Hand-over after the visit to an instrument rental firm that hires carbon analyzers to water works and pharmaceutical plants.

They want a bench-top XYZ autosampler that feeds an analyzer from capped vials, so that a hired set runs overnight. Units change users every few weeks, ride in vans, get knocked and are rarely set up by an expert. Uptime comes first. Cost matters, but this is an upper-middle product. They and their partners would take 250 a year.

- Hold 64 vials of 40 mL: 27.5 mm across, 95 mm tall, 98 mm with the cap, and a 15 mm septum in the cap's open top.
- Pierce with up to 50 N at any vial, with the needle springing back no more than 2 mm. Draw 25 mL from a 40 mL fill.
- Travel from rinse to any vial within 3 s, piercing not counted.
- Rinse every part of the needle that the sample has wetted.
- If the needle meets something solid, the machine must stop by itself with the needle unbent.
- With the needle raised, no finger may reach its point.
- The vials must lift out together and go back either way round.
- Space beside the analyzer is 420 mm wide and 650 mm deep, plugs and lines included, under a shelf at 700 mm.
- No more than 25 kg with empty vials.
- Whatever wears must be changeable with hand tools, with the frame left standing.

The analyzer draws the sample itself, through 1.6 mm tube with 1/4-28 flat-bottom fittings. Rinse water comes from a bottle and has to be moved by our unit. Power is 24 V, 72 W at most, from an outside adapter with a 5.5 x 2.1 mm plug. Their software needs USB, Ethernet and two RS-232 ports. Expect an indoor laboratory with splashes of water and dilute acid.

**Design reasoning**

**Where 64 vials and one needle fit**

Eight by eight vials at 32 x 31 mm pitch span 224 x 217 mm between centres. Four rows of sixteen would be over 500 mm wide, so the square it is. The rack comes out at 288 x 260 mm.

I could hold the needle still in Y and move the rack. Then the rack sweeps 260 + 217 = 477 mm in front of a 127 mm housing. With about 53 mm of lines behind, that is 657 mm, over the limit before the rinse has a place. A bridge over the rack would fit and be stiffer, but it needs a second guide beside the vials, where people spill, and a drive tied across both sides. I choose a cantilever arm from a raised rear housing. The rack stands still, with no guide or drive at its front and sides. The price is stiffness, so I settle that first.

**Fifty newtons at the front row**

The front row lies 394 mm ahead of the guide shafts, so piercing puts 50 x 0.394 = 19.7 N m on the X carriage. Two shafts, one 130 mm above the other, share it as 152 N each in opposite directions. At mid-span of 338 mm a 20 mm steel shaft bends 0.076 mm. The tilt over 130 mm lifts the needle 0.46 mm. With 12 mm shafts the same sum gives 3.5 mm and misses the target; 16 mm gives 1.1 mm, which leaves little in hand for the arm. So 20 mm stays, on ball bushings.

The arm is a 44 x 30 mm aluminium extrusion, 415 mm long. Its bending adds about 0.25 mm. The needle hangs 38 mm to the side and the section has a slot along its top, so it also twists. I estimate 1 mm in all.

The thrust never reaches the bench. It runs from needle to vial, rack, tray and base, through two 38.1 mm square bars to the end supports, and back through shafts and arm. The base is cast in A356 with 8 mm walls. A solid block of 352 x 370 x 52 mm would weigh 18 kg, which is most of the mass allowance. The supports are milled 6061 plates, 12.7 mm at the leg and 7 mm beside the carriage. Dowels place them on the bars, so a knock in a van has to shear steel and not just overcome friction.

**Three screws**

For X, a motor in line with the screw would add its 48 mm to the 352 mm across the supports. With a coupling and a cover, that passes 420 mm. I put the motor under the screw and join them by a belt on two pulleys of 30 teeth. Gearing down from 20 to 30 would give half as much thrust again, but only 150 mm/s instead of 225, and the far column would take 1.5 s instead of 1.0 s. At 0.55 N m, a 15 mm lead and an efficiency of 0.45, stall thrust is 2π x 0.55 x 0.45 / 0.015 = 104 N, and I rate it at 65 N. Arm and head weigh about 3.6 kg, so reaching 225 mm/s in 0.15 s takes 5 N plus friction. The left bearing takes thrust both ways. The right one floats on a wave washer.

For Y, the motor's own shaft is the screw, with 16 mm lead, running inside the arm above a 12 mm profile rail. The same sum gives 70 N at stall and 45 N rated. A lead of 8 mm would double that but halve the speed of 300 mm/s, and the way from rinse to the front row would take 3.7 s before ramps. The slider's tongue rises through the arm's slot into the needle unit.

For Z, a 0.2 N m motor on a 4 mm lead gives 110 N at stall and 70 N rated, at an efficiency of 0.35. Steppers lose thrust with speed, so it pierces at 20 mm/s.

**A needle that survives a wrong cap**

The needle is two steel tubes, 2.4 mm over 1.6 mm, with air passing between them to vent the vial. When it meets a cap, 176 mm stand free between guide and hub. Taken as pinned at both ends, it buckles at about 85 N. The Z motor stalls at 110 N, so stall detection alone would bend it.

The hub therefore slides up against a spring of 4.2 N/mm, compressed 12.5 mm at rest. It stays seated to 53 N, above the 50 N of piercing, and reaches about 74 N after 5 mm. A flag on the hub leaves its sensor after 0.8 to 2.2 mm, and the controller stops all drives. At least 2.8 mm of lift remain, which is 56 ms even at 50 mm/s.

A stripper holds the vial down as the needle withdraws. Its guide ends 3.3 mm above the caps. The raised point sits 14 mm up inside that guide, and a polycarbonate shield covers the needle's front, right and rear above it.

**Drawing and rinsing**

At its lowest sampling depth the needle's side holes are 16 mm above the vial's inside floor. That leaves 8 mL, so 32 of 40 mL can be drawn. The needle enters at a shallower depth first and follows the level down, so that even a brim-full vial wets only 60 mm.

A dish of water would wash only the point. I use a blind well, 8 mm bore and 65 mm deep, fed at its foot and spilling over a weir. It wets 64 mm. A pump of 40 mL/min renews its 3.3 mL in about 5 s.

The sample line runs in one length from the needle, in the open, to a union behind the housing. No wet joint lies inside the housing.

**What 250 a year allows**

That volume pays for a sand pattern, two forming tools and two extrusion dies; the arms alone use 104 m of profile. It doesn't pay for injection moulds. So the hood, belt guard and line guide are printed in nylon powder, the cover and tray are formed ABS, brackets and rack plates are laser-cut, and the precise blocks are milled 6061. Motors, guides, bearings, sensors, pump and connectors are bought.

**Leads, assembly and service**

A small cable chain serves the Y motor and two home sensors. The head's wires run in an 8.5 mm conduit to an M12 plug behind, so the head unplugs. Under the hood, the crash sensor's lead and the sample line roll in two loops of 18 mm radius.

Assembly starts with the X unit: right support, screw, motor, shaft caps, shafts, carriage, then left support. Bars, base and chassis follow, then the arm and the housing's wiring. The cover slides on over the arm before the needle unit. For service, with rack and rinse hoses off and the needle unit pushed to the front, it slides forward the same way. The guide shafts draw out through the right support once its two caps and the screws at the shafts' left ends are off, the belt passes out through the bearing carrier's opening beside them, the pump comes off the rear panel by two screws once its lead is unplugged inside, and the needle lifts out with its hub once the hood, line fitting and finger nut are off.

In the van, 3.6 kg of arm and head would run against their stops at every bend, so two M5 set screws lock X and Y. One sits in the left support, behind a 6 mm hole in the cover's side, and screws 4 mm into the carriage while the arm is held against its left stop. The other sits in the head and enters a hole in the arm at Y's home. A 2.5 mm key turns both, and a nylon patch keeps them where they are left. If one is forgotten, the motor stalls and the controller stops. Tray and rack only rest on their pins, so they need a strap or a case for the ride; neither is in the model yet.

**Check against the brief**

- 64 vials: met. They need X from 6 to 230 mm and Y to 302.5 mm; travel reaches 268 and 306 mm.
- Piercing with 50 N: Z is rated at 70 N, but the hub lifts from 53 N, which is a thin margin for a spring; to be tested.
- Spring-back of 2 mm: about 1 mm estimated; to be tested at the front row.
- 25 mL drawn: met, 32 mL.
- 3 s from rinse: met on paper, 2.9 s. Lifting 83 mm out of the well at 50 mm/s takes 1.66 s. The crossing takes 230 / 225 = 1.02 s in X and, at the same time, 302.5 / 300 = 1.01 s in Y. Ramps of 0.05 s for the lift and 0.15 s for the crossing make it 2.88 s. That leaves little in hand, and the fast leads leave less thrust for the ramps; to be tested. The 17 mm down to the cap would add about 0.4 s with its ramp and miss the limit. The firm has to say whether they count as piercing; if not, Z needs a faster drive.
- Rinsing: met outside, 64 mm washed against 60 mm wetted. The bore is rinsed only if the analyzer draws from the well, and nothing flushes the vent gap between the tubes, which a brim-full vial can wet; to be tested. So the controller must go on to the next vial only when the analyzer's software has reported a draw from the well, and the instructions must limit the fill to 40 mL: at the first dip that wets about 50 mm and stays below the vent hole at 56 mm. The well's 64 mm do reach that hole, so the next vial must be checked for rinse water carried over in the gap.
- Solid obstacle: to be tested. In a downward crash the needle sees up to 74 N and buckles at about 85 N. A sideways one is seen only as a motor stall, since there are no encoders.
- Point out of reach: met when raised, 14 mm up a bore of 2.6 mm.
- Vials out together, either way round: met; the rack floor has locating holes along both edges.
- Width: met, 366 mm standing and about 370 mm swept by the head.
- Depth: met, 537 mm rigid and about 560 mm with the conduit; the limit leaves 147 mm behind the panel for data plugs.
- Height: 457 mm rigid, met. The conduit's loop rises to about 610 mm; to be tested over the full travel.
- Mass: 21 kg bare and under 23 kg with empty vials, met as drawn; to be weighed with the guard that is asked for below.
- Power: 24 V at 2.2 A is 53 W, plus about 2 W for logic; met.
- Ports and fittings: met, with USB, Ethernet, two RS-232 sockets, a 5.5 x 2.1 mm supply socket and a 1/4-28 flat-bottom union.
- Dilute acid: not shown. The arm's strip, above the vials, is blackened mild steel and must become stainless; the other plain and zinc-plated steel has to be checked.
- Service with the frame standing: met by layout; to be tried. Blind holes in both supports would hold the guide shafts until a support came off, so the right support has capped through holes. The shafts draw out sideways and, once the X screw has left through the bearing carrier's opening, free the carriage, whose ball bushings a threaded rod and a sleeve push through.
- Cost: not costed; the parts list has to be priced at 250 a year before release.

Two weak spots can't stay. The housing's slot is open, so splashes can enter and reach the main board: protection from splashes is missed. The board needs a splash cover, but every lead comes down into its plugs from above. Their way in under a cover has to be worked out, and its drivers' warmth needs a test. The rear switch is the only manual stop, and there is no interlock, while the head crosses at up to 375 mm/s with X and Y running together: safety round the moving head is missed too. A clear guard round the head's travel must cut the motors' supply when opened; it has about 2 kg and 25 mm a side to fit in. Its door, its switch and the room for the conduit's loop have to be worked out. Two others stay open too. The tray has wells but no raised rim, so a broken vial can run onto the bench; its deck must get a rim. The overhead conduit can be caught by a careless hand, so its loop has to run inside the guard.

Neither the splash cover, the guard nor the tray's rim is in the model that follows yet, and I'll release it only when all three are drawn.

design.py (build123d, millimetres) builds the pieces and their assembly, and ends with product, the parts list, where each made piece names the folder of its shop programs. Part 1 of 4:

FILE: design.py
"""Septum-piercing XYZ autosampler for 64 vials of 40 mL."""
import math
from functools import cache

from build123d import *


UP, DOWN, LEFT, RIGHT, FRONT, REAR = (0, 0, 1), (0, 0, -1), (-1, 0, 0), (1, 0, 0), (0, -1, 0), (0, 1, 0)
BOTH = (-1, 1)
PITCH = {3: 0.5, 4: 0.7, 5: 0.8}  # ISO metric coarse
CLEAR = {3: 3.4, 4: 4.5, 5: 5.5}
SINK = {3: 6.8, 4: 9.1}  # for ISO 10642 heads
CAP_HEAD = {3: (5.5, 2.5), 4: (7, 3), 5: (8.5, 4), 6: (10, 5)}  # ISO 4762: head, key
DRILL_POINT, LEAD_IN = 140, 0.4
PIN_GRIP, JOURNAL_GRIP, BEARING_PLAY = 0.03, 0.006, 0.01  # pins and inner rings are pressed; outer rings slide in H7 seats
CLINCH = (4.2, 6.3, 1.5)  # M3 clinch nuts: hole, body, height
DOWEL_D, DOWEL_L, DOWEL_HOLE = 4, 10, 6.5
SHEET, THICK_SHEET = 1.9, 2.66
EDGE_BREAK = 0.35  # on the cut edges of base, supports, chassis and arm strip that a hand meets; not drawn

# Base, about the middle of its lower rim
BASE_W, BASE_L, BASE_H, BASE_Y, BASE_Z = 352, 370, 52, -312, 5
BASE_CORNER, BASE_EDGE = 6, 4
BASE_DRAFT = 1.2
BASE_WALL, BASE_FILLET, BASE_RIB, BASE_RIB_DEPTH, BASE_RIB_X, BASE_PAD = 8, 4, 5, 22, 45, 22
BASE_PAD_Y = (-150, 0, 150)
BASE_DOWEL_Y = 143  # in the outer pads of the left bar
DOWEL_FLOAT, SLOT_PLAY = 0.5, 0.05  # the front dowel's room each way along its slot in the bar, and across it
BAR, BAR_L, BAR_Y, BAR_Z, BAR_BOLT_SEAT = 38.1, 456, -29, 7, 5.1
BAR_NOTCH = 40
FOOT_D, FOOT_H, FOOT_WEB, FOOT_Y = 12.5, 10, 4, (-58, -440)  # under the supports and the bars

# Housing, about the middle of its lower rear edge
WIDTH, HOUSING_D, HOUSING_H, HOUSING_Z = 366, 127, 253, 123
COVER_WALL, COVER_BROW, COVER_EDGE = 2.75, 22, 6
COVER_DRAFT = 1
SLOT_L, SLOT_H, SLOT_R = 344, 32, 2.5
MOUTH_W, MOUTH_H, MOUTH_D, MOUTH_R = 361.2, 250.6, 15, 3.6  # routed to size, whatever the formed wall's thickness
LAMP_X, LAMP_Z, LAMP_HOLE = 156, 185, 12
LAMP_Y, LAMP_PLATE, LAMP_LEG, LAMP_SCREW_Y, LAMP_SCREW_Z = -124, 24, 20, 14, 8  # its bracket
BLOCK, BLOCK_L, BLOCK_TOP_X, BLOCK_LOW_X, BLOCK_PILOT, BLOCK_SLOT = 12.7, 25, 130, 60, 2.3, 2
LEG_T, LEG_W, LEG_H, LEG_R = 12.7, 79, 113, 10
LEG_BOLT_Y, LEG_BOLT_Z = (-9, -70), (13, 29)  # from the bar's rear lower edge
WALL_T, WALL_D, WALL_H, WALL_STEP, WALL_LIP, WALL_R = 7, 121, 222, 15, 2.5, 5  # the support's upper part; its step stays under the motor's pulley, even with the belt at its tightest
PANEL_W, PANEL_H, PANEL_R, FLOOR_D, PANEL_SCREW_Z = 359, 249.5, 4, 124, (35, 120, 205)
GROOVE_W, GROOVE_DEPTH, FLOOR_PLAY = 2.6, 3, 1  # the floor slides into a groove in each support
VENT_W, VENT_L, VENT_PITCH, VENT_COUNT, VENT_AT, FLOOR_VENT_AT = 4, 40, 9, 10, ((-105, 205), (95, 205)), (-137, -62)
SUPPLY_X, SOCKET_Z, SWITCH_Z = 115, 28, 60
ENTRY_X, ENTRY_Y, ENTRY_Z = 12, 19, 45
ENTRY_W, ENTRY_D, ENTRY_H, ENTRY_ROOM, ENTRY_WALL, ENTRY_SCREW_X = 42, 34, 50, 20, 9, 15.5
SOCKET_THREAD, SOCKET_H, COUPLING_D, COUPLING_L, HEAD_PLUG_L = 16, 13, 12, 7, 52  # M12 connector
UNION_AT, UNION_D, UNION_HALF = (-85, 17, 70), 10, 12  # outside the housing and beside its sockets
UNION_BRACKET, UNION_LEG, UNION_SCREW_X, UNION_SCREW_Z = 28, 24, 9, -18
PUMP_X, PUMP_Z, PUMP_HEAD, PUMP_MOTOR, PUMP_HOLES, PUMP_FLANGE = -135, 55, (32, 23), (27.5, 44), 48.5, 2.5
DUCT_X, DUCT_Z, DUCT_W, DUCT_H = -45, (50, 150), 15, 7  # holds the chain's leads 5 clear of the Y motor
CLIP, CLIP_BORE, CLIP_WALL, CLIP_TOP_Y, CLIP_PANEL_X, CLIP_PANEL_Z = (12, 7, 6), 3.2, (-98, 206), (-80, -35), 163, (195, 105)
HOSE_D, HOSE_CLIP, HOSE_CLIP_AT = 6.4, (12, 10, 11), ((-51, -85), (-127, -14))  # the rinse feed runs under the floor
CONDUIT = 8.5

# Main board, about the middle of its rear edge
BOARD_W, BOARD_D, BOARD_T, BOARD_X, BOARD_Y, STANDOFF_H = 200, 90, 1.6, -10, -2.4, 8
BOARD_HOLES = [(x, y) for x in (-95, -45, 38.5, 95) for y in (-8, -84)]
USB_X, LAN_X, SERIAL_X = 80, 57, (14, -22)
USB_TABS, LAN_PEGS, LAN_TABS, SERIAL_EARS = (12.04, -7.8, 2.33), (11.42, -8.4, 3.25), (15.5, -11.45, 1.63), (25, -9.12, 3.2)  # pairs of holes: span, y, diameter
MOTOR_PLUGS = {"X": (72, -82), "Y": (-70, -82), "Z": (0, -82)}
SIGNAL_PLUGS = {"X sensor": (-76, -18), "Y sensor": (-62, -18), "lamp": (-22, -26)}
POWER_PLUG, PUMP_PLUG, Z_SENSOR_PLUG = (88, -28), (-92, -28), (18, -26)

# X axis
X_HOME, X_RANGE = -133, (-2, 268)
SHAFT_D, SHAFT_Y, SHAFT_Z, SHAFT_GAP, SHAFT_SEAT = 20, -68, 74, 130, 3.5  # stiff enough to pierce with 50 N at full reach
BUSH_D, BUSH_L, BUSH_GRIP = 28, 30, 0.04  # KH2030, a drawn cup that takes its size from the bore
X_SCREW_D, X_LEAD, X_SCREW_Y, X_NECK, X_JOURNAL = 12, 15, -35, 10, 8
X_BEARING = (8, 10.6, 16, 5)  # 688: bore, inner ring, outside, width
SMALL_BEARING = (4, 5.6, 9, 4)  # 684
X_SPRING, Y_SPRING = (13.2, 15.8, 1, 0.2, 0.4), (7.1, 8.8, 0.8, 0.1, 0.3)  # wave washers: bore, outside, fitted height, thickness, squeeze
X_PASSAGE, RETAINER, RETAINER_SCREW, RING_PINCH, JOURNAL_SHORT, END_THREAD = 13, (34, 22), 12.5, 0.2, 0.3, 12  # both rings of the left bearing are clamped; the narrowest bearing still stands proud of its seat
CARRIER_D, CARRIER_L, CARRIER_W, CARRIER_T, CARRIER_SCREW = 26, 50, 28, 2.5, 19
SHAFT_CAP_L, SHAFT_CAP_SCREW = 40, 15  # as wide and thick as the carrier's flange
X_NUT_D, X_NUT_L, X_NUT_FLANGE, X_NUT_FLANGE_T = 18, 26, 24, 4
COLLAR, COLLAR_HOLES, COLLAR_BORE = (32, 27), (24, 20), 14
MOTOR_TEETH, SCREW_TEETH, BELT_PITCH, BELT_W, BELT_T, BELT_X = 30, 30, 2, 6, 0.8, 163
BELT_SPAN, BELT_LEAN = 45, 6  # a belt of 75 teeth, 2 clear of its guard
GUARD_R, GUARD_D, GUARD_WALL, GUARD_SKIRT, GUARD_CHEEK, GUARD_FLARE, GUARD_BORE = 14.5, 18, 1.5, 36, 21, 3, 14
GUARD_EAR, GUARD_SCREWS, INSERT = (24.5, -18.5), ((20.5, -22.5), (20.5, -32)), 4
X_MOTOR_FACE, BRACKET_W, BRACKET_LEG, BRACKET_FOOT, BRACKET_LOW, BRACKET_SLOT = 146, 44, 26, 22, -7, 3
CARRIAGE_W, UPRIGHT_T, SHELF_D, WIRE_HOLE, WIRE_HOLE_Z = 63.5, 34, 35, 12, 100  # the sensors' plugs pass the hole
NUT_BOSS, REBATE_Z, REBATE_R = (-22, 11.5), (18.5, 15.5), 4.3  # the boss stays off the belt guard when the stop is pressed flat
STOP_D, STOP_H, STOP_RECESS, STOP_STEM, STOP_STEM_L = 8, 3, 1, 3.2, 4
X_LOCK_Z, X_LOCK_L, X_LOCK_OUT, X_LOCK_DEPTH, X_LOCK_KEY = 40, 10, 1, 4, 6  # drawn open; for the van it is screwed on into the carriage
X_SENSOR_X, X_SENSOR_GAP, X_TARGET_Z = -22, 1, 64  # the sensor runs in over the target's head, so the stop never presses them together
X_TARGET_D, X_TARGET_L, X_TARGET_OUT = 6, 16, 10  # the target is set so that the sensor switches about 4 before the stop
CHAIN_D, CHAIN_R, CHAIN_Y, CHAIN_END, CHAIN_SCREW_Y, CHAIN_END_X = 10, 30, -26, (24, 24, 14), 8.5, -18
CHAIN_PLATE, CHAIN_MOUTH = 1.8, 4
TROUGH_X, TROUGH_Z, TROUGH_D, TROUGH_H, TROUGH_SCREW_X, TROUGH_SCREW_Z = (-34, 140), 155, 40, 20, (-20, 126), 13
RISER_X, RISER_Z, RISER_SCREW_X, RISER_D, RISER_WINDOW = (-31, -3), 77.5, (-26, -8), 40, (12, 12)

# Stepper motors, NEMA 17
MOTOR, MOTOR_CORNER, MOTOR_HOLES, MOTOR_PILOT, MOTOR_PILOT_H, MOTOR_SHAFT = 42, 4, 31, 22, 2, 5
X_MOTOR_L, Y_MOTOR_L, Z_MOTOR_L = 48, 38, 28
SENSOR, SENSOR_HOLE, SENSOR_POST = (21, 8, 7.5), 14, 8  # inductive block; its hole from the tip. It is surely on under 2 and surely off over 3.4
SCREW_D, Y_LEAD, Z_LEAD = 8, 16, 4
NUT_D, NUT_L, NUT_FLANGE, NUT_FLANGE_T, NUT_HOLES, NUT_PASS = 10, 15, 22, 3.5, 16, 9
Y_NUT_PILOT, Z_NUT_HOLE = 1.5, 3.8  # the Y nut is centred in its slider; the Z nut floats by 0.4 until it is tightened on its screw

# Arm, about the middle of its lower edge at the root
Y_RANGE = (-1, 306)
ARM_W, ARM_H, ARM_L, ARM_Z, ARM_R = 44, 30, 415, 224, 1
ARM_FLOOR, ARM_WALL, ARM_LIP, ARM_SLOT, ARM_ROOT = 4, 3, 2, 9.5, 36  # a finger of 12 stays on the lips, 0.8 over the screw
ARM_SCREW_X, ARM_SCREW_Y, Y_SCREW_Z, ARM_NOTCH, ARM_NOTCH_Z = 13, (-8, -27), 22.5, 21, 21
STRIP_T, STRIP_SCREW_Y, STRIP_SCREW_Z, STRIP_LOW = 1.52, (-104, -244, -384), (9, 19.5), 4.5
CAP_T, CAP_PLUG, CAP_PLAY, CAP_SCREW_Y, CAP_SCREW_Z = 3, 11, 0.2, -409, 13
Y_RAIL, Y_BLOCK, Y_BLOCK_HOLES = (12, 8, 370), (27, 13, 45.4, 3, 3.5), (20, 20)  # MGN12H
Y_RAIL_START, Y_RAIL_END_HOLE, Y_RAIL_PITCH, Y_RAIL_SEAT, LOCK_WASHER = -33, 10, 25, 4.5, 0.45
RAIL_DOWEL_Y, RAIL_DOWEL_L, SLIDER_LIP = (-68, -368), 6, 2  # the rail lies against two dowels, and the slider's lip against the block
SLIDER_Y, SLIDER_X, SLIDER_L, SLIDER_H, TONGUE_W, TONGUE_H, TONGUE_R = -71, (-14.5, 18), 46, 10, 8, 21.5, 3.3
Y_TARGET_X, Y_TARGET_L, Y_SENSOR_GAP = 14.7, 40, 1  # the target runs in under its sensor, which switches 4 or more before the buffer
BUFFER_X, BUFFER_Y, BUFFER_D, BUFFER_H = 11.5, -42.2, 10, 8  # the rubber stands 1.5 proud of its screw's head, so the rail's block meets only rubber
CAP_STOP_X, CAP_STOP_Z = 11, 12

# Needle unit, about the Z screw on top of the Y carriage
Z_RANGE = (0, 110)
HEAD_Y, HEAD_Z = -163, 263
SADDLE_X, SADDLE_Y, SADDLE_H, SADDLE_TOP, SADDLE_LOW, SADDLE_CHEEK, SADDLE_UNDER, SADDLE_R = (-39, 23.5), (-29, 32), 52, 8, 9, 13, 8, 1.5
CROSS_SCREW_Y, CROSS_RUNOUT, SIDE_STOP_Y, SIDE_STOP_Z = (-2, 16), 1.5, -9, (-13.5, -37.5)
SIDE_STOP_L, SIDE_STOP_GAP = 16, 0.5  # two nylon screws meet the arm when the head is knocked sideways
Y_LOCK, Y_LOCK_GAP = (10, -24), 1  # drawn open; for the van it is screwed on into the arm's wall
TOWER_W, TOWER_D, TOWER_H, TOWER_WALL, TOWER_R = 42, 54, 148, 3, 1.5
TOWER_POST, TOWER_SCREW_X, TOWER_SCREW_Y = 7, 17.5, 23.8
FLUTE_W, FLUTE_DEPTH, FLUTE_PITCH, FLUTE_COUNT = 2, 0.5, 8, 4
CASE_LEFT, CASE_H = -37, 34
CASE_POCKET, CASE_POCKET_H, CASE_POCKET_R, CHAMBER_LEFT, CHAMBER_W, CHAMBER_H = 42.8, 28.5, 5, -35, 41, 31.5
WIRE_WINDOW, CHAMBER_REAR, CHAMBER_LOW = (-18, -8, -20, -8), 3, 20  # the chamber is lower under the gland
CONDUIT_AT = (-29, 14)
GLAND_D, GLAND_PITCH, GLAND_THREAD, GLAND_SEAT, GLAND_BORE, GLAND_L, GLAND_GAP, GROMMET_L = 12, 1, 7, 9, 8.7, 5, 0.5, 5  # sunk in the case
TOP_T, HOOD_SCREW_X = 6, 12
Z_RAIL, Z_BLOCK, Z_BLOCK_HOLES, Z_RAIL_PITCH = (9, 6.5, 145), (20, 10, 28.9, 2, 3), (15, 10), 20  # MGN9C on a rail tapped M4 from below
LIFT_Z, LIFT_W, LIFT_H, LIFT_BACK, LIFT_SHELF, LIFT_FRONT, LIFT_BLOCK_Z, LIFT_NOSE = 149, 23, 27.5, 5.5, 6, -7, 14.5, (22, 9)
TARGET_AT, TARGET_D, TARGET_H, Z_SENSOR_GAP, Z_STOP_Y = (19, -15.5), 7, 16, 1, 10
NEEDLE_X, NEEDLE_Y, NEEDLE_D, NEEDLE_BORE, NEEDLE_L, NEEDLE_TIP_Z = 38, 3, 1.6, 1, 229, 194
# In a vial the needle goes to FIRST_DIP and then follows the falling level to DIP, so that 60 of it are wetted at most; the rinse well washes 64.
FIRST_DIP, DIP, RINSE_DIP = 80, 104, 83
SLEEVE_D, SLEEVE_BORE, VENTS = 2.4, 1.8, (56, 125)  # the needle's outer tube and its vents, from the tip
HUB_D, HUB_H, HUB_SHANK, HUB_RELIEF, HUB_RELIEF_L, HUB_GUIDE, HUB_PLAY, HUB_NECK, HUB_RUNOUT = 9.5, 12, 25, 2.45, 22, 6.5, 0.04, 3.8, 2
HUB_SPIGOT, FLAG_HALF, FLAG_REACH, FLAG_PIN_Y, FLAG_PIN_L, FLAG_PIN_PLAY, FLAG_EAR = 8.5, 6.3, 16, -10.5, 22, 0.3, 4.2  # from the needle
CRASH_LIFT, CRASH_GAP, CRASH_FACE, CRASH_FACE_D = 5, 1.2, (26.5, 2.5), 6.5  # the flag lifts straight off its sensor, which lets go after 0.8 to 2.2
SPRING_WIRE, SPRING_D, SPRING_COILS, SPRING_FREE, SPRING_L = 1.4, 11, 9, 36.5, 24  # 53 N fitted, 56 to 62 N at the trip, 74 N at the end of the lift
PORT_D, PORT_PITCH, PORT_CORE, PORT_DEPTH, PORT_RUNOUT = 6.35, 0.907, 5.5, 7, 1.5  # 1/4-28 flat-bottom port
FINGER_NUT_D, FINGER_NUT_H, FINGER_SLEEVE, FINGER_THREAD = 11, 6, 7.5, 15.5
LEAD_D, LEAD_CLIP, LEAD_CLIP_X = 1.6, (-3, 104), 17.5  # the sensors' leads
# The crash sensor's lead and the sample line roll in two loops of radius 18, one on each side of the needle and always below the finger nut.
LOOP_SPREAD, LOOP_FRONT, LOOP_REAR, LOOP_Z = 5, -19, 16.3, 76  # the faces that they are clamped to, and their centre with the needle up
CLAMP_W, CLAMP_H, CLAMP_T, CLAMP_GROOVE = 15, 6, 3.2, (2, 1.4)  # squeezes each strand by 0.2
LANE_W, LANE_RIB, LANE_DEPTH, LANE_Z, LANE_BACK = 3.2, 1.2, 4, (16, 86), 2  # the fixed legs lie in two lanes
LANE_CLAMP_Z, LANE_PAD, LANE_SPINE, LANE_SPINE_Z, LANE_SCREW_Z = 94, (6.5, 12), 4, 40, (60, 120)
LEAD_SOCKET_Z, LEAD_LUG, LEAD_THREAD, LEAD_PLUG = 140, (9.2, 2.5), 5, (6.5, 3, 25)  # M5 connector: the plug's diameter and its two ends
HOOD_WALL, HOOD_PLAY, HOOD_RIGHT, HOOD_TOP, HOOD_SKIRT, HOOD_LOW, HOOD_LID, HOOD_LIP = 2, 0.4, 50.5, 194, 171, 47, 2.5, 0.8
HOOD_STRIP, HOOD_NOTCH_R, HOOD_R = (23, 27.5), 7, 2
HOOD_RIB, HOOD_RIB_Z = 6.5, (2, 80)  # behind the strip
EYE_AT, EYE_D, EYE_BORE, EYE_T = (-41, 17), 14, 10, 4.5
EYE_GAP, HOOD_REAR = 7, 31  # the conduit snaps into the eye, and the sample line leaves beside the rear wall, so the hood lifts off freely
SHIELD_T, SHIELD_Z, SHIELD_LEFT = 1.5, (-79, 78), 26.5
SHIELD_SCREW_Z = (58, 71)  # in the rear wall, where the loop guide hides their nuts from the loops
STRIPPER_Y, STRIPPER_H, STRIPPER_WAIST, STRIPPER_FOOT_W, STRIPPER_TOE = (-9, 23), 81, (-45, -65), 16, 6
GUIDE_D, GUIDE_HEAD, GUIDE_L, GUIDE_BORE = 7.9, 2, 18, 2.6

# Rinse station, about the cup's axis at the block's lower edge
RINSE_X, RINSE_D, RINSE_H, RINSE_Z, RINSE_SCREW_X, RINSE_SCREW_Z = (-18, 10.5), 19, 49, 132, -14, (9, 40)
LUG_D, LUG_Z = 21, (20, 45)
CUP_D, CUP_BODY, CUP_CONE, CUP_L, DRIP_D, DRIP_TIP = 15, 53, 7, 76, 6, 4
BARB_D, BARB_TIP, BARB_L = 6, 4.6, 8  # for tubing of 4.8 bore
FEED_BARB, FEED_TIP, FEED_BORE = 4.2, 3.2, 2.2  # for tubing of 3.2 bore
FEED_D, FEED_PITCH, FEED_THREAD, FEED_Z, FEED_ANGLE = 4.83, 0.794, 3.3, -49, 36  # 10-32 taper port at the foot of the well, from the rear toward the right
CUP_BORE, CUP_DEPTH, CUP_MOUTH, CUP_PLAY, CUP_CENTRE = 8, 65, 10.5, 0.06, (2, 3)  # the well is blind, and the tip has a centre hole
RINSE_SEAT, RINSE_HOLE = 5.5, 3.1
LOCK_Z, LOCK_L, LOCK_IN, LOCK_DIMPLE = -8.7, 12, 1, (4.2, 1.2)  # an M4 screw in a dimple holds and clocks the cup
CUP_LIP, CUP_LIP_H, WEIR_D, WEIR_H = 17, 2, 12, 10  # the weir stands higher than a vial's mouth
SEAL, SEAL_ROOT, SEAL_W, SEAL_Z = (12, 1.5), 12.6, 2, -4  # an O-ring, squeezed by 17%
GUTTER_D, GUTTER_Z, CHANNEL_W, CHANNEL_L, OVERFLOW_Y, OVERFLOW_Z = 17.5, 33, 7.5, 29, 22, 36.5

# Tray and rack, each about its middle
TRAY_X, TRAY_Y, TRAY_W, TRAY_L, TRAY_H, TRAY_WALL, TRAY_CORNER, TRAY_EDGE = 23, -310, 302, 352, 19, 3.2, 8, 3.5
TRAY_DRAFT, TRAY_PLAY = 3, 0.06  # the play allows for the formed wall's thickness
TRAY_WELLS = ((278, 68, 130), (216, 200, -40))  # width, length, middle
TRAY_NOTCHES, TRAY_NOTCH_H = ((-110, 53), (-135, -119)), 13
RACK_Y, RACK_W, RACK_L, RACK_R, POST_X, POST_Y, POST_D, POST_H = -354, 288, 260, 3, 138, 124, 6.35, 25
POST_THREAD = 8
ROWS, PITCH_X, PITCH_Y, RACK_HOLE = 8, 32, 31, 28.5
PIN_X, PIN_Y, PIN_D, PIN_L = 96, -233, 6, 16  # the tray is free after a lift of 8
TRAY_SOCKET_D, TRAY_SOCKET_H, TRAY_SOCKET_WEB, TRAY_SOCKET_MOUTH, PIN_PLAY = 14, 15.5, 4, 11, 0.3
RACK_PIN_D, RACK_PIN_LAND, RACK_PIN_TIP, RACK_PIN_H = 9, 3.5, 2, 13  # its cone draws in a rack that is 3.6 off
VIAL_D, VIAL_H, VIAL_WALL, VIAL_NECK, VIAL_MOUTH, VIAL_NECK_H = 27.5, 95, 1.2, 24, 17, 11  # 24-400 neck
VIAL_CAP_D, VIAL_CAP_TOP, SEPTUM_D = 26.5, 3, 15

# Worked out from the above
BASE_TOP = BASE_Z + BASE_H
LEG_X = BASE_W / 2
BAR_X = LEG_X - LEG_T - BAR / 2
BAR_TOP = BAR_Z + BAR
BAR_SLOT_Y, BAR_HOLE_Y = (BASE_Y + s * BASE_DOWEL_Y - BAR_Y for s in BOTH)
WALL_X = LEG_X - WALL_T
FEET = [(s * x, y) for x, y in zip((LEG_X - LEG_T / 2, BAR_X), FOOT_Y) for s in BOTH]
SLOT_Z = ARM_Z + ARM_H / 2 - HOUSING_Z
COVER_INSIDE = -HOUSING_D + COVER_WALL
BLOCK_TOP_Z = MOUTH_H - BLOCK / 2
LEG_DOWEL_Z = sum(LEG_BOLT_Z) / 2
PUMP_SCREWS = [(PUMP_X + s * PUMP_HOLES / 2, PUMP_Z) for s in BOTH]
UNION_SCREWS = [(UNION_AT[0] + s * UNION_SCREW_X, UNION_AT[2] + UNION_SCREW_Z) for s in BOTH]
X_TARGET_Y = -UPRIGHT_T / 2 - SENSOR_POST - SENSOR[2] / 2
X_SENSOR_Z = X_TARGET_Z + CAP_HEAD[X_TARGET_D][0] / 2 + X_SENSOR_GAP + SENSOR_HOLE
X_END = RING_PINCH - WALL_X - X_BEARING[3] + JOURNAL_SHORT
X_MOTOR_Y = SHAFT_Y + X_SCREW_Y + BELT_SPAN * math.sin(math.radians(BELT_LEAN))
X_MOTOR_Z = SHAFT_Z - BELT_SPAN * math.cos(math.radians(BELT_LEAN))
BRACKET_SCREWS = [(BRACKET_LEG + BRACKET_FOOT - 7, z) for z in (1, 14)]
UPRIGHT_LOW, UPRIGHT_TOP = -UPRIGHT_T / 2, SHAFT_GAP + UPRIGHT_T / 2
SHELF_Z = ARM_Z - HOUSING_Z - SHAFT_Z
ARM_Y = SHAFT_Y - UPRIGHT_T / 2
ARM_DOWEL_Y = sum(ARM_SCREW_Y) / 2
RISER_TOP = TROUGH_Z + CHAIN_END[2] + 2 * CHAIN_R - SHAFT_Z
SLIDER_Z = ARM_FLOOR + Y_BLOCK[1]
TONGUE_Y = ARM_Y + SLIDER_Y - HEAD_Y
CROSS_Z = HEAD_Z - SADDLE_TOP / 2 - ARM_Z - SLIDER_Z
Y_RAIL_HOLES = [Y_RAIL_START - Y_RAIL_END_HOLE - k * Y_RAIL_PITCH for k in range(15)]
RAIL_DOWEL_X = (Y_RAIL[0] + DOWEL_D) / 2
Y_SENSOR_Z = SHELF_Z + Y_SCREW_Z + TARGET_D / 2 + Y_SENSOR_GAP + SENSOR_HOLE
Z_SENSOR_AT = (TARGET_AT[0] - TARGET_D / 2 - Z_SENSOR_GAP - SENSOR_HOLE, TARGET_AT[1])
TOWER_TOP = CASE_H + TOWER_H
LOOP_X = [NEEDLE_X + s * LOOP_SPREAD for s in BOTH]
LOOP_Y = (LOOP_FRONT - CLAMP_GROOVE[1] / 2, LOOP_REAR - CLAMP_GROOVE[1] / 2)
LOOP_R = (LOOP_Y[1] - LOOP_Y[0]) / 2
CRASH_WAY = (Vector(*CRASH_FACE) - Vector(LOOP_X[0], LOOP_Y[0])).normalized()
CRASH_AT = tuple(Vector(*CRASH_FACE) - CRASH_WAY * (SENSOR_HOLE - SENSOR[1] / 2))[:2]
FLAG_Z = SENSOR[2] + CRASH_GAP
HUB_STEP = LIFT_SHELF + CRASH_LIFT
FINGER_SLEEVE_L = SPRING_L - CRASH_LIFT
Z_RAIL_Y = TOWER_D / 2 - TOWER_WALL
Z_RAIL_HOLES = [k * Z_RAIL_PITCH for k in range(-3, 4)]
LIFT_Y = Z_RAIL_Y - Z_BLOCK[1]
TOWER_SCREWS = [(i * TOWER_SCREW_X, j * TOWER_SCREW_Y) for i in BOTH for j in BOTH]
MOTOR_SCREWS = [(i * MOTOR_HOLES / 2, j * MOTOR_HOLES / 2) for i in BOTH for j in BOTH]
MOTOR_DIAGONAL = MOTOR_SCREWS[1:3]
COLLAR_SCREWS = [(i * COLLAR_HOLES[0] / 2, j * COLLAR_HOLES[1] / 2) for i in BOTH for j in BOTH]
POSTS = [(i * POST_X, j * POST_Y) for i in BOTH for j in BOTH]
VIALS = [((i - (ROWS - 1) / 2) * PITCH_X, (j - (ROWS - 1) / 2) * PITCH_Y) for j in range(ROWS) for i in range(ROWS)]
RINSE_BACK = -HOUSING_D - HEAD_Y - NEEDLE_Y
FEED_WAY = Vector(*REAR).rotate(Axis.Z, -FEED_ANGLE)
LOCK_SEAT = CUP_D / 2 - LOCK_IN + LOCK_L
RACK_STEP = POST_H + THICK_SHEET


def at(way, *points, x=None, on=Location()):
    """A place at each point of the frame on, with its z along way."""
    return [on * Location(Plane(p, x_dir=x or (REAR if way[0] else RIGHT), z_dir=way)) for p in points]


def across(x):
    """Sketch plane at x, drawn in (y, z); it extrudes to the right."""
    return Plane.YZ.offset(x)


def along(y):
    """Sketch plane at y, drawn in (x, z); it extrudes to the front."""
    return Plane.XZ.offset(-y)


def level(z):
    """Sketch plane at z, drawn in (x, y); it extrudes upward."""
    return Plane.XY.offset(z)


def rect(u0, u1, v0, v1, r=0, mode=Mode.ADD):
    with Locations(((u0 + u1) / 2, (v0 + v1) / 2)):
        if r:
            RectangleRounded(abs(u1 - u0), abs(v1 - v0), r, mode=mode)
        else:
            Rectangle(abs(u1 - u0), abs(v1 - v0), mode=mode)


def corners(sketch, *points):
    return [min(sketch.vertices(), key=lambda v: math.dist((v.X, v.Y), p)) for p in points]


def profile(points):
    """A face from corners (u, v, radius)."""
    face = Face(Wire.make_polygon([(u, v, 0) for u, v, _ in points]))
    for u, v, r in points:
        face = face.fillet_2d(r, corners(face, (u, v))) if r else face
    return face


def half_section(*points):
    """The outline of a round piece from (diameter, z) points, to revolve about z."""
    return Face(Wire.make_polygon([(d / 2, 0, z) for d, z in points]))


def hole(d, depth, sink=0, bore=None, point=False, lead=False, angle=DRILL_POINT):
    """A hole down from each current place, with a countersink, a counterbore (diameter, depth), a lead-in or the drill's point."""
    first = bore[0] if bore else d
    sink = first + 2 * LEAD_IN if lead else sink
    mouth = [(sink, 0), (first, (first - sink) / 2)] if sink else [(first, 0)]
    mouth += [(first, -bore[1]), (d, -bore[1])] if bore else []
    tip = d / 2 / math.tan(math.radians(angle / 2)) if point else 0
    add(Solid.revolve(half_section((0, 0), *mouth, (d, -depth), (0, -depth - tip)), 360, Axis.Z), mode=Mode.SUBTRACT)


def bearing_seat(size, passage, depth, deeper=0):
    hole(passage, depth, bore=(size[2] + BEARING_PLAY, size[3] + deeper), lead=True)


def tapped(d, depth):
    """A blind thread, and its core hole two pitches deeper."""
    hole(d, depth)
    hole(d - PITCH[d], depth + 2 * PITCH[d], point=True)


def dowel_hole(tight):
    hole(DOWEL_D + (-PIN_GRIP if tight else PIN_GRIP), DOWEL_HOLE, point=True, lead=True)


def folded(t, *path):
    """Section of sheet t thick, bent at inner radius t; path is the face on its left, with square corners."""
    ways = [(Vector(*b) - Vector(*a)).normalized() for a, b in zip(path, path[1:])]
    sides = [Vector(w.Y, -w.X) * t for w in ways]
    other = [Vector(*p) + s for p, s in zip(path, [sides[0], *(a + b for a, b in zip(sides, sides[1:])), sides[-1]])]
    section = Face(Wire.make_polygon([*other, *(Vector(*p) for p in reversed(path))]))
    for k, (a, b) in enumerate(zip(ways, ways[1:]), 1):
        radii = (t, 2 * t) if a.cross(b).Z > 0 else (2 * t, t)
        for p, r in zip((path[k], (other[k].X, other[k].Y)), radii):
            section = section.fillet_2d(r, corners(section, p))
    return section


def rounded_block(w, l, h, corner, edge, draft):
    """A drafted block on z = 0 with round corners and a round top edge."""
    with BuildPart() as block:
        with BuildSketch():
            RectangleRounded(w, l, corner)
        extrude(amount=h, taper=draft)
        fillet(block.faces().sort_by(Axis.Z)[-1].edges(), edge)
    return block.part


# ---- Base ----

def base_casting(stock=0):
    """The base as cast, with machining stock on its rim and pads."""
    grow, deck = 2 * stock * math.tan(math.radians(BASE_DRAFT)), BASE_H - BASE_WALL
    outside = rounded_block(BASE_W + grow, BASE_L + grow, BASE_H + stock, BASE_CORNER + grow / 2, BASE_EDGE, BASE_DRAFT)
    inside = rounded_block(BASE_W - 2 * BASE_WALL + grow, BASE_L - 2 * BASE_WALL + grow, deck + stock, BASE_CORNER + grow / 2, BASE_FILLET, BASE_DRAFT)
    pad, root = deck - BAR_TOP + BASE_Z + stock, BASE_FILLET - 1
    rib = [(BASE_RIB + root, 1, 0), (BASE_RIB + root, 0, 0), (BASE_RIB / 2 + 0.8, 0, root), (BASE_RIB / 2, -BASE_RIB_DEPTH, 1.5)]
    boss = [(BASE_PAD / 2 + 6, 1, 0), (BASE_PAD / 2 + 6, 0, 0), (BASE_PAD / 2 + 2, 0, root), (BASE_PAD / 2 + 2 - pad / 2, -pad, 0)]
    with BuildPart() as base:
        with Locations((0, 0, -stock)):
            add(outside)
            add(inside, mode=Mode.SUBTRACT)
        with BuildSketch(along(BASE_L / 2 - BASE_WALL / 2)):
            with Locations(*[(s * BASE_RIB_X, deck) for s in BOTH]):
                add(profile([(s * u, v, r) for s in BOTH for u, v, r in rib[::s]]))
        extrude(amount=BASE_L - BASE_WALL)
        with Locations(*[(s * BAR_X, y, deck) for s in BOTH for y in BASE_PAD_Y]):
            add(Solid.revolve(Plane.XZ * profile([(0, -pad, 0), (0, 1, 0), *boss]), 360, Axis.Z))
    return base.part


def make_base():
    casting, seat = base_casting(), BAR_TOP - BASE_Z
    with BuildPart() as base:
        add(casting)
        with BuildSketch():
            with Locations(*[(s * BAR_X, BASE_L / 2) for s in BOTH]):
                Rectangle(BAR_NOTCH, 4 * BASE_WALL)
        extrude(amount=seat, mode=Mode.SUBTRACT)
        with Locations(*at(DOWN, *[(s * BAR_X, y, seat) for s in BOTH for y in BASE_PAD_Y])):
            tapped(5, 8.3)
        with Locations(*at(DOWN, *[(-BAR_X, s * BASE_DOWEL_Y, seat) for s in BOTH])):
            dowel_hole(tight=True)
        with Locations(*[(TRAY_X + s * PIN_X, PIN_Y - BASE_Y, BASE_H) for s in BOTH]):
            hole(PIN_D - PIN_GRIP, BASE_WALL, lead=True)
    return base.part


def make_base_bar():
    with BuildPart() as bar:
        with BuildSketch(along(0)):
            rect(-BAR / 2, BAR / 2, 0, BAR)
        extrude(amount=BAR_L)
        with Locations(*at(DOWN, *[(0, BASE_Y + y - BAR_Y, 0) for y in BASE_PAD_Y])):
            hole(CLEAR[5], BAR, bore=(9.5, BAR_BOLT_SEAT))
        with Locations(*at(DOWN, (0, FOOT_Y[1] - BAR_Y, 0))):
            hole(FOOT_D + 0.5, FOOT_H - BAR_Z)
        with Locations(*at(DOWN, (0, FOOT_Y[1] - BAR_Y, FOOT_H - BAR_Z))):
            tapped(4, 7.5)
        with Locations(*at(RIGHT, *[(BAR / 2, y, z) for y in LEG_BOLT_Y for z in LEG_BOLT_Z])):
            hole(CLEAR[5], BAR)
        for s in BOTH:  # one bar serves either side
            with Locations(*at((s, 0, 0), *[(s * BAR / 2, y, LEG_DOWEL_Z) for y in LEG_BOLT_Y])):
                dowel_hole(tight=False)
        with Locations((0, BAR_HOLE_Y, BAR)):  # the hole places the base, and the slot only keeps it from turning
            dowel_hole(tight=False)
        with BuildSketch(level(BAR)):
            with Locations((0, BAR_SLOT_Y)):
                SlotCenterToCenter(2 * DOWEL_FLOAT, DOWEL_D + SLOT_PLAY, rotation=90)
        extrude(amount=-DOWEL_HOLE, mode=Mode.SUBTRACT)
        chamfer(bar.edges(Select.LAST).group_by(Axis.Z)[-1], LEAD_IN)
    return bar.part


def support(side):
    """Leg and end wall in one plate, about its outer face; side is 1 on the right."""
    out, inward = (side, 0, 0), (-side, 0, 0)
    leg_front, wall, screw_y = BAR_Y - LEG_W, -side * WALL_T, SHAFT_Y + X_SCREW_Y
    with BuildPart() as plate:
        with BuildSketch(across(0)) as outline:
            rect(leg_front, BAR_Y, -LEG_H, 0)
            rect(-WALL_D, -SHEET, -WALL_LIP, WALL_H)
            fillet(corners(outline, (leg_front, -LEG_H), (BAR_Y, -LEG_H)), LEG_R)
            fillet(corners(outline, (leg_front, -WALL_LIP), (BAR_Y, -WALL_LIP), (-WALL_D, WALL_H)), WALL_R)
        extrude(amount=LEG_T, dir=inward)
        with BuildSketch(across(wall)):
            rect(-WALL_D, 0, WALL_STEP, WALL_H)
        extrude(amount=LEG_T, dir=inward, mode=Mode.SUBTRACT)
        with BuildSketch(across(-side * (LEG_T - GROOVE_DEPTH))):
            rect(-WALL_D, 0, (SHEET - GROOVE_W) / 2, (SHEET + GROOVE_W) / 2)
        extrude(amount=GROOVE_DEPTH, dir=inward, mode=Mode.SUBTRACT)
        with Locations(*at(inward, *[(-side * LEG_T, BAR_Y + y, BAR_Z + LEG_DOWEL_Z - HOUSING_Z) for y in LEG_BOLT_Y])):
            dowel_hole(tight=True)
        with Locations(*at(inward, *[(-side * LEG_T, BAR_Y + y, BAR_Z + z - HOUSING_Z) for y in LEG_BOLT_Y for z in LEG_BOLT_Z])):
            tapped(5, 8.3)
        with Locations(*at(inward, *[(wall, SHAFT_Y, SHAFT_Z + z) for z in (0, SHAFT_GAP)])):
            hole(SHAFT_D, WALL_T if side > 0 else SHAFT_SEAT, lead=True)  # the shafts are changed through the right support
        with Locations(*at(inward, (wall, SHAFT_Y, SHAFT_Z + SHAFT_GAP / 2))):
            hole(STOP_D + 0.5, STOP_RECESS)
        with Locations(*at(REAR, *[(wall / 2, -SHEET, z) for z in PANEL_SCREW_Z])):
            tapped(3, 7)
        with Locations(*at(DOWN, (-side * LEG_T / 2, FOOT_Y[0], -LEG_H))):
            tapped(4, 7.5)
        if side > 0:  # for the shaft caps, the bearing carrier, the motor bracket, the belt guard and the lamp
            with BuildSketch(across(-CARRIER_T)):
                with Locations((SHAFT_Y, SHAFT_Z)):
                    SlotOverall(SHAFT_CAP_L + 0.4, CARRIER_W + 0.4, rotation=90)
                with Locations((SHAFT_Y, SHAFT_Z + SHAFT_GAP)):
                    SlotOverall(SHAFT_CAP_L + 0.4, CARRIER_W + 0.4)
            extrude(amount=CARRIER_T, mode=Mode.SUBTRACT)
            with Locations(*at(inward, *[(wall, SHAFT_Y, SHAFT_Z + s * SHAFT_CAP_SCREW) for s in BOTH],
                               *[(wall, SHAFT_Y + s * SHAFT_CAP_SCREW, SHAFT_Z + SHAFT_GAP) for s in BOTH])):
                hole(3, WALL_T - CARRIER_T)
            with BuildSketch(across(-CARRIER_T)):
                with Locations((screw_y, SHAFT_Z)):
                    SlotOverall(CARRIER_L + 0.4, CARRIER_W + 0.4, rotation=90)
            extrude(amount=CARRIER_T, mode=Mode.SUBTRACT)
            with Locations(*at(out, (-CARRIER_T, screw_y, SHAFT_Z))):
                hole(CARRIER_D + 0.02, WALL_T - CARRIER_T)
            with Locations(*at(inward, *[(wall, screw_y, SHAFT_Z + s * CARRIER_SCREW) for s in BOTH])):
                hole(3, WALL_T - CARRIER_T)
            with Locations(*at(inward, *[(wall, X_MOTOR_Y + y, X_MOTOR_Z + z) for y, z in BRACKET_SCREWS])):
                hole(4, WALL_T)
            with Locations(*at(out, *[(0, screw_y + y, SHAFT_Z + z) for y, z in GUARD_SCREWS])):
                hole(CLEAR[3], WALL_T, sink=SINK[3])
            with Locations(*at(inward, *[(wall, LAMP_Y + LAMP_SCREW_Y, LAMP_Z + s * LAMP_SCREW_Z) for s in BOTH])):
                hole(3, WALL_T)
        else:  # for the shafts' screws, the X lock, the fixed bearing and the home sensor's target
            with Locations(*at(out, *[(0, SHAFT_Y, SHAFT_Z + z) for z in (0, SHAFT_GAP)])):
                hole(CLEAR[4], WALL_T, sink=SINK[4])
            with Locations(*at(inward, (wall, SHAFT_Y, SHAFT_Z + X_LOCK_Z))):
                hole(5, WALL_T)
            with Locations(*at(inward, (wall, screw_y, SHAFT_Z))):
                bearing_seat(X_BEARING, X_PASSAGE, WALL_T, -RING_PINCH)
            with Locations(*at(out, *[(0, screw_y, SHAFT_Z + s * RETAINER_SCREW) for s in BOTH])):
                hole(CLEAR[3], WALL_T, sink=SINK[3])
            with Locations(*at(inward, (wall, SHAFT_Y + X_TARGET_Y, SHAFT_Z + X_TARGET_Z))):
                hole(X_TARGET_D, WALL_T)
    return plate.part


def make_left_support():
    return support(-1)


def make_right_support():
    return support(1)


# ---- Housing ----

def cover_body(wall=0, low=0, rear=0):
    """The cover's outside, or with wall its inside; low and rear lengthen its open sides."""
    with BuildPart() as body:
        for y in (rear, wall - HOUSING_D):
            inset = wall - y * math.tan(math.radians(COVER_DRAFT))
            with BuildSketch(along(y)):
                rect(inset - WIDTH / 2, WIDTH / 2 - inset, -low, HOUSING_H - inset)
        loft()
        fillet(body.faces().sort_by(Axis.Y)[0].edges().sort_by(Axis.Z)[-1], COVER_BROW - wall)
        fillet([e for e in body.edges() if abs(e.center().X) > SLOT_L / 2 and e.center().Z > 1 and e.center().Y < -5], COVER_EDGE - wall)
    return body.part


def make_cover():
    outside, inside = cover_body(), cover_body(COVER_WALL, 1, 1)
    with BuildPart() as cover:
        add(outside)
        add(inside, mode=Mode.SUBTRACT)
        with BuildSketch(along(COVER_INSIDE + 1)):
            with Locations((0, SLOT_Z)):
                RectangleRounded(SLOT_L, SLOT_H, SLOT_R)  # 1 clear of the arm
        extrude(amount=COVER_WALL + 1, mode=Mode.SUBTRACT)
        with BuildSketch(along(0)):
            rect(-MOUTH_W / 2, MOUTH_W / 2, -2 * MOUTH_R, MOUTH_H, MOUTH_R)
        extrude(amount=MOUTH_D, mode=Mode.SUBTRACT)
        with Locations(*at(FRONT, (LAMP_X, -HOUSING_D, LAMP_Z))):
            hole(LAMP_HOLE, COVER_WALL)
        with Locations(*at(LEFT, (-WIDTH / 2, SHAFT_Y, SHAFT_Z + X_LOCK_Z))):  # for the X lock's key
            hole(X_LOCK_KEY, 2 * COVER_WALL)
        with Locations(*at(FRONT, *[(X_HOME + NEEDLE_X + RINSE_SCREW_X, -HOUSING_D, RINSE_Z - HOUSING_Z + z) for z in RINSE_SCREW_Z])):
            hole(CLEAR[3], COVER_WALL)
    return cover.part


def make_cover_block():
    with BuildPart() as block:
        Box(BLOCK_L, BLOCK, BLOCK, align=(Align.CENTER, Align.CENTER, Align.MAX))
        hole(BLOCK_PILOT, BLOCK)
    return block.part


def make_chassis():
    half, port_z = LEG_X - LEG_T - FLOOR_PLAY, STANDOFF_H + BOARD_T
    with BuildPart() as chassis:
        with BuildSketch(across(-half)):
            add(folded(SHEET, (0, PANEL_H), (0, 0), (-FLOOR_D / 2, 0)))
        extrude(amount=2 * half)
        with BuildSketch():
            rect(-half - GROOVE_DEPTH, half + GROOVE_DEPTH, -FLOOR_D, -3 * SHEET, GROOVE_DEPTH - FLOOR_PLAY)
        extrude(amount=SHEET)
        with BuildSketch(along(0)):
            rect(-PANEL_W / 2, PANEL_W / 2, 3 * SHEET, PANEL_H, PANEL_R)
        extrude(amount=SHEET)
        with BuildSketch(along(0)):
            with Locations(*VENT_AT):
                with GridLocations(VENT_PITCH, 0, VENT_COUNT, 1):
                    SlotOverall(VENT_L, VENT_W, rotation=90)
            with Locations((BOARD_X + USB_X, port_z + 5.5)):
                RectangleRounded(13, 12, 0.5)
            with Locations((BOARD_X + LAN_X, port_z + 6.75)):
                RectangleRounded(17, 14.5, 0.5)
            with Locations(*[(BOARD_X + x, port_z + 6.25) for x in SERIAL_X]):
                RectangleRounded(31.5, 10, 3)
            with Locations((SUPPLY_X, SWITCH_Z)):
                Rectangle(19.2, 12.9)
            with Locations((SUPPLY_X, SOCKET_Z)):
                Circle(8.2 / 2)
            with Locations((ENTRY_X, ENTRY_Z + ENTRY_H / 2)):
                RectangleRounded(ENTRY_ROOM, ENTRY_H - 2 * ENTRY_WALL, 5)
            with Locations(*[(ENTRY_X + s * ENTRY_SCREW_X, ENTRY_Z + ENTRY_H / 2) for s in BOTH]):
                Circle(CLEAR[4] / 2)
            with Locations(*[(s * (LEG_X - WALL_T / 2), z) for s in BOTH for z in PANEL_SCREW_Z], *[(s * BLOCK_TOP_X, BLOCK_TOP_Z) for s in BOTH],
                           *[(x, TROUGH_Z + TROUGH_SCREW_Z) for x in TROUGH_SCREW_X]):
                Circle(CLEAR[3] / 2)
            with Locations((PUMP_X, PUMP_Z)):
                Circle(PUMP_MOTOR[0] / 2 + 0.5)
            with Locations(*PUMP_SCREWS, *UNION_SCREWS):
                Circle(CLINCH[0] / 2)
        extrude(amount=SHEET, mode=Mode.SUBTRACT)
        with Locations(*[(BOARD_X + x, BOARD_Y + y, SHEET) for x, y in BOARD_HOLES]):
            hole(CLINCH[0], SHEET)  # for clinch standoffs
        with BuildSketch():
            with Locations(FLOOR_VENT_AT):
                with GridLocations(0, VENT_PITCH, 1, VENT_COUNT):
                    SlotOverall(VENT_L, VENT_W)
            with Locations(*[(s * BLOCK_LOW_X, COVER_INSIDE + BLOCK / 2) for s in BOTH]):  # slots allow for the cover's formed wall
                SlotCenterToCenter(BLOCK_SLOT, CLEAR[3], rotation=90)
        extrude(amount=SHEET, mode=Mode.SUBTRACT)
    return chassis.part


def make_conduit_block():
    with BuildPart() as block:
        with BuildSketch(along(ENTRY_D)):
            rect(-ENTRY_W / 2, ENTRY_W / 2, 0, ENTRY_H, 3)
        extrude(amount=ENTRY_D)
        with BuildSketch(along(ENTRY_D - 5)):
            rect(-ENTRY_ROOM / 2, ENTRY_ROOM / 2, ENTRY_WALL, ENTRY_H - ENTRY_WALL, 5)
        extrude(amount=ENTRY_D, mode=Mode.SUBTRACT)
        with Locations((0, ENTRY_Y, ENTRY_H)):
            hole(SOCKET_THREAD, ENTRY_WALL + 5)  # M16 x 1.5 for the head's socket
        with Locations(*at(FRONT, *[(s * ENTRY_SCREW_X, 0, ENTRY_H / 2) for s in BOTH])):
            tapped(4, 11.5)
    return block.part


def make_union_bracket():  # about the top of its shelf at the panel
    with BuildPart() as bracket:
        with BuildSketch(across(-UNION_BRACKET / 2)):
            add(folded(SHEET, (0, -UNION_LEG), (0, 0), (UNION_BRACKET, 0)))
        extrude(amount=UNION_BRACKET)
        with Locations((0, UNION_AT[1], 0)):
            hole(UNION_D + 0.2, SHEET)
        with Locations(*at(REAR, *[(s * UNION_SCREW_X, SHEET, UNION_SCREW_Z) for s in BOTH])):
            hole(CLEAR[3], SHEET)
    return bracket.part


def make_lamp_bracket():  # about the lamp's seat; on the right support, so that the cover carries no lead
    wall = WALL_X - LAMP_X
    with BuildPart() as bracket:
        with BuildSketch(level(-LAMP_PLATE / 2)):
            add(folded(SHEET, (wall, LAMP_LEG), (wall, 0), (wall - LAMP_PLATE, 0)))
        extrude(amount=LAMP_PLATE)
        with Locations(*at(FRONT, (0, 0, 0))):
            hole(8.2, SHEET)
        with Locations(*at(RIGHT, *[(wall, LAMP_SCREW_Y, s * LAMP_SCREW_Z) for s in BOTH])):
            hole(CLEAR[3], SHEET)
    return bracket.part


def make_main_board():
    with BuildPart() as board:
        with BuildSketch():
            rect(-BOARD_W / 2, BOARD_W / 2, -BOARD_D, 0)
            with Locations(*BOARD_HOLES):
                Circle(3.2 / 2, mode=Mode.SUBTRACT)
            for x, (span, y, d) in ((USB_X, USB_TABS), (LAN_X, LAN_PEGS), (LAN_X, LAN_TABS), *[(x, SERIAL_EARS) for x in SERIAL_X]):
                with Locations(*[(x + s * span / 2, y) for s in BOTH]):
                    Circle(d / 2, mode=Mode.SUBTRACT)
        extrude(amount=BOARD_T)
    return board.part


def make_chain_trough():
    with BuildPart() as trough:
        with BuildSketch(across(TROUGH_X[0])):
            add(folded(SHEET, (-SHEET, TROUGH_H), (-SHEET, -SHEET), (-TROUGH_D, -SHEET)))
        extrude(amount=TROUGH_X[1] - TROUGH_X[0])
        with Locations(*at(REAR, *[(x, -SHEET, TROUGH_SCREW_Z) for x in TROUGH_SCREW_X])):
            hole(CLINCH[0], SHEET)
        with Locations(*[(CHAIN_END_X, CHAIN_Y + s * CHAIN_SCREW_Y, 0) for s in BOTH]):
            hole(CLINCH[0], SHEET)
    return trough.part

# ---- X axis ----

def make_bearing_carrier():  # about the support's inner face; the belt is changed through its opening
    with BuildPart() as carrier:
        with BuildSketch():
            Circle((CARRIER_D - 0.02) / 2)
        extrude(amount=WALL_T)
        with BuildSketch(level(WALL_T - CARRIER_T)):
            SlotOverall(CARRIER_L, CARRIER_W, rotation=90)
        extrude(amount=CARRIER_T)
        with Locations(*at(DOWN, (0, 0, 0))):
            bearing_seat(X_BEARING, X_PASSAGE, WALL_T, X_SPRING[2])
        with Locations(*[(0, s * CARRIER_SCREW, WALL_T) for s in BOTH]):
            hole(CLEAR[3], CARRIER_T, sink=SINK[3])
    return carrier.part


def make_shaft_cap():  # about the support's inner face; the guide shaft is changed through its opening
    with BuildPart() as cap:
        with BuildSketch(level(SHAFT_SEAT)):
            Circle((SHAFT_D - 0.04) / 2)
        extrude(amount=WALL_T - SHAFT_SEAT)
        with BuildSketch(level(WALL_T - CARRIER_T)):
            SlotOverall(SHAFT_CAP_L, CARRIER_W)
        extrude(amount=CARRIER_T)
        with Locations((0, 0, WALL_T)):
            hole(CLEAR[4], WALL_T - SHAFT_SEAT, sink=SINK[4])
        with Locations(*[(s * SHAFT_CAP_SCREW, 0, WALL_T) for s in BOTH]):
            hole(CLEAR[3], CARRIER_T, sink=SINK[3])
    return cap.part


def make_bearing_retainer():  # clamps the left bearing's outer ring and stays clear of the support; its screws take 0.2 N m and medium threadlocker
    with BuildPart() as retainer:
        with BuildSketch():
            SlotOverall(*RETAINER, rotation=90)
            Circle(X_PASSAGE / 2, mode=Mode.SUBTRACT)
        extrude(amount=THICK_SHEET)
        with Locations(*[(0, s * RETAINER_SCREW, THICK_SHEET) for s in BOTH]):
            hole(3, THICK_SHEET)
    return retainer.part


def guard_section(radius, skirt, mode=Mode.ADD):
    Circle(radius, mode=mode)
    Polygon((-radius, 0), (-radius, -skirt), (radius + GUARD_FLARE * skirt / GUARD_SKIRT, -skirt), (radius, 0), align=None, mode=mode)


def make_belt_guard():  # about the X screw at the support's inner face; the motor's bracket shuts it below
    with BuildPart() as guard:
        with BuildSketch(across(-GUARD_D - GUARD_WALL)):
            guard_section(GUARD_R, GUARD_CHEEK)
            Circle(GUARD_BORE / 2, mode=Mode.SUBTRACT)
        extrude(amount=GUARD_WALL)
        chamfer(guard.faces().sort_by(Axis.X)[0].outer_wire().edges(), GUARD_WALL - 0.3)
        with BuildSketch(across(-GUARD_D)):
            guard_section(GUARD_R, GUARD_SKIRT)
            rect(0, GUARD_EAR[0], -GUARD_SKIRT, GUARD_EAR[1], 2)
            guard_section(GUARD_R - GUARD_WALL, GUARD_SKIRT, Mode.SUBTRACT)
        extrude(amount=GUARD_D)
        with Locations(*at(RIGHT, *[(0, y, z) for y, z in GUARD_SCREWS])):
            hole(INSERT, INSERT + 2.5)
    return guard.part


def make_motor_bracket():  # about the middle of the motor's face
    reach, t = WALL_X - X_MOTOR_FACE, THICK_SHEET
    with BuildPart() as bracket:
        with BuildSketch(level(BRACKET_LOW)):
            add(folded(t, (0, 0), (0, BRACKET_LEG + t), (reach - t, BRACKET_LEG + t), (reach - t, BRACKET_LEG + BRACKET_FOOT)))
        extrude(amount=BRACKET_W / 2 - BRACKET_LOW)
        with BuildSketch(across(0)):
            rect(-BRACKET_W / 2, BRACKET_W / 2, -BRACKET_W / 2, BRACKET_W / 2, 2)
            rect(0, BRACKET_W / 2, 0, BRACKET_W / 2)
        extrude(amount=t)
        with Locations(*at(RIGHT, (t, 0, 0))):
            hole(MOTOR_PILOT + 0.3, t)
        with Locations(*at(RIGHT, *[(t, y, z) for y, z in MOTOR_SCREWS])):
            hole(CLEAR[3], t)
        with BuildSketch(across(reach - t)):
            with Locations(*BRACKET_SCREWS):  # slots set the belt's tension
                SlotCenterToCenter(BRACKET_SLOT, CLEAR[4], rotation=90)
        extrude(amount=t, mode=Mode.SUBTRACT)
    return bracket.part


def make_x_carriage():  # about the lower shaft
    half, front, screw_z = CARRIAGE_W / 2, -UPRIGHT_T / 2, SHELF_Z + Y_SCREW_Z
    with BuildPart() as carriage:
        with BuildSketch(across(-half)):
            rect(front, -front, UPRIGHT_LOW, UPRIGHT_TOP)
            rect(front - SHELF_D, front, UPRIGHT_LOW, SHELF_Z)
        extrude(amount=CARRIAGE_W)
        with BuildSketch(along(front)):  # room for the collar on the left and the pulley on the right
            for s, x, z in zip(BOTH, NUT_BOSS, REBATE_Z):
                rect(x, s * CARRIAGE_W, 2 * UPRIGHT_LOW, z, REBATE_R)
        extrude(amount=SHELF_D, mode=Mode.SUBTRACT)
        with Locations(*at(LEFT, (-half, 0, 0), (-half, 0, SHAFT_GAP))):
            hole(BUSH_D, CARRIAGE_W, lead=True)
        with Locations(*at(LEFT, (-half, 0, X_LOCK_Z))):
            tapped(5, X_LOCK_DEPTH)
        with Locations(*at(LEFT, (NUT_BOSS[0], X_SCREW_Y, 0))):
            hole(COLLAR_BORE, NUT_BOSS[1] - NUT_BOSS[0], bore=(X_NUT_D, X_NUT_L))
        with BuildSketch(across(NUT_BOSS[0])):
            with Locations((X_SCREW_Y, 0)):  # the nut's flange can't turn in it
                RectangleRounded(X_NUT_FLANGE + 0.2, X_NUT_D + 1.2, 7)
        extrude(amount=X_NUT_FLANGE_T, mode=Mode.SUBTRACT)
        with Locations(*at(LEFT, *[(NUT_BOSS[0], X_SCREW_Y + y, z) for y, z in COLLAR_SCREWS])):
            tapped(3, 7)
        with Locations(*at(FRONT, (sum(RISER_X) / 2, front, WIRE_HOLE_Z))):
            hole(WIRE_HOLE, UPRIGHT_T, lead=True)
        with Locations(*at(REAR, (0, -front, screw_z))):
            hole(SCREW_D + 2, UPRIGHT_T, bore=(MOTOR_PILOT + 0.05, MOTOR_PILOT_H + 0.5), lead=True)
        with Locations(*at(FRONT, *[(x, front, screw_z + z) for x, z in MOTOR_DIAGONAL])):
            hole(CLEAR[3], UPRIGHT_T, bore=(6.5, UPRIGHT_T - 4))
        with Locations(*at(REAR, *[(x, -front, RISER_Z) for x in RISER_SCREW_X])):
            tapped(3, 7)
        with Locations(*at(FRONT, (X_SENSOR_X, front, X_SENSOR_Z), (Y_TARGET_X, front, Y_SENSOR_Z))):
            tapped(3, 5.5)
        with Locations(*[(s * ARM_SCREW_X, front + y, SHELF_Z) for s in BOTH for y in ARM_SCREW_Y]):
            tapped(4, 7.5)
        with Locations(*[(s * ARM_SCREW_X, front + ARM_DOWEL_Y, SHELF_Z) for s in BOTH]):
            hole(DOWEL_D - PIN_GRIP, 9, point=True, lead=True)
    return carriage.part


def make_nut_collar():
    with BuildPart() as collar:
        with BuildSketch():
            RectangleRounded(*COLLAR, 2)
            Circle(COLLAR_BORE / 2, mode=Mode.SUBTRACT)
            with Locations(*COLLAR_SCREWS):
                Circle(CLEAR[3] / 2, mode=Mode.SUBTRACT)
        extrude(amount=SHEET)
    return collar.part


def make_chain_shelf():  # about the X carriage's rear face
    with BuildPart() as shelf:
        with BuildSketch(across(RISER_X[0])):
            add(folded(SHEET, (0, RISER_Z - 5), (0, RISER_TOP + SHEET), (RISER_D, RISER_TOP + SHEET)))
        extrude(amount=RISER_X[1] - RISER_X[0])
        with BuildSketch(along(SHEET)):
            with Locations(*[(x, RISER_Z) for x in RISER_SCREW_X]):
                Circle(CLEAR[3] / 2)
            with Locations((sum(RISER_X) / 2, WIRE_HOLE_Z)):
                RectangleRounded(*RISER_WINDOW, 3)
        extrude(amount=SHEET, mode=Mode.SUBTRACT)
        with Locations(*[(CHAIN_END_X, CHAIN_Y - SHAFT_Y - UPRIGHT_T / 2 + s * CHAIN_SCREW_Y, RISER_TOP + SHEET) for s in BOTH]):
            hole(CLINCH[0], SHEET)
    return shelf.part


# ---- Y axis ----

def arm_section():
    """Corners (x, z, radius) of the extrusion."""
    out, inside, lip = ARM_W / 2, ARM_W / 2 - ARM_WALL, ARM_H - ARM_LIP
    return [(-out, 0, ARM_R), (out, 0, ARM_R), (out, ARM_H, ARM_R), (ARM_SLOT / 2, ARM_H, 0.5), (ARM_SLOT / 2, lip, 0.5), (inside, lip, 0.5),
            (inside, ARM_FLOOR, 0.5), (-inside, ARM_FLOOR, 0.5), (-inside, ARM_H, 0.5), (-out, ARM_H, ARM_R)]
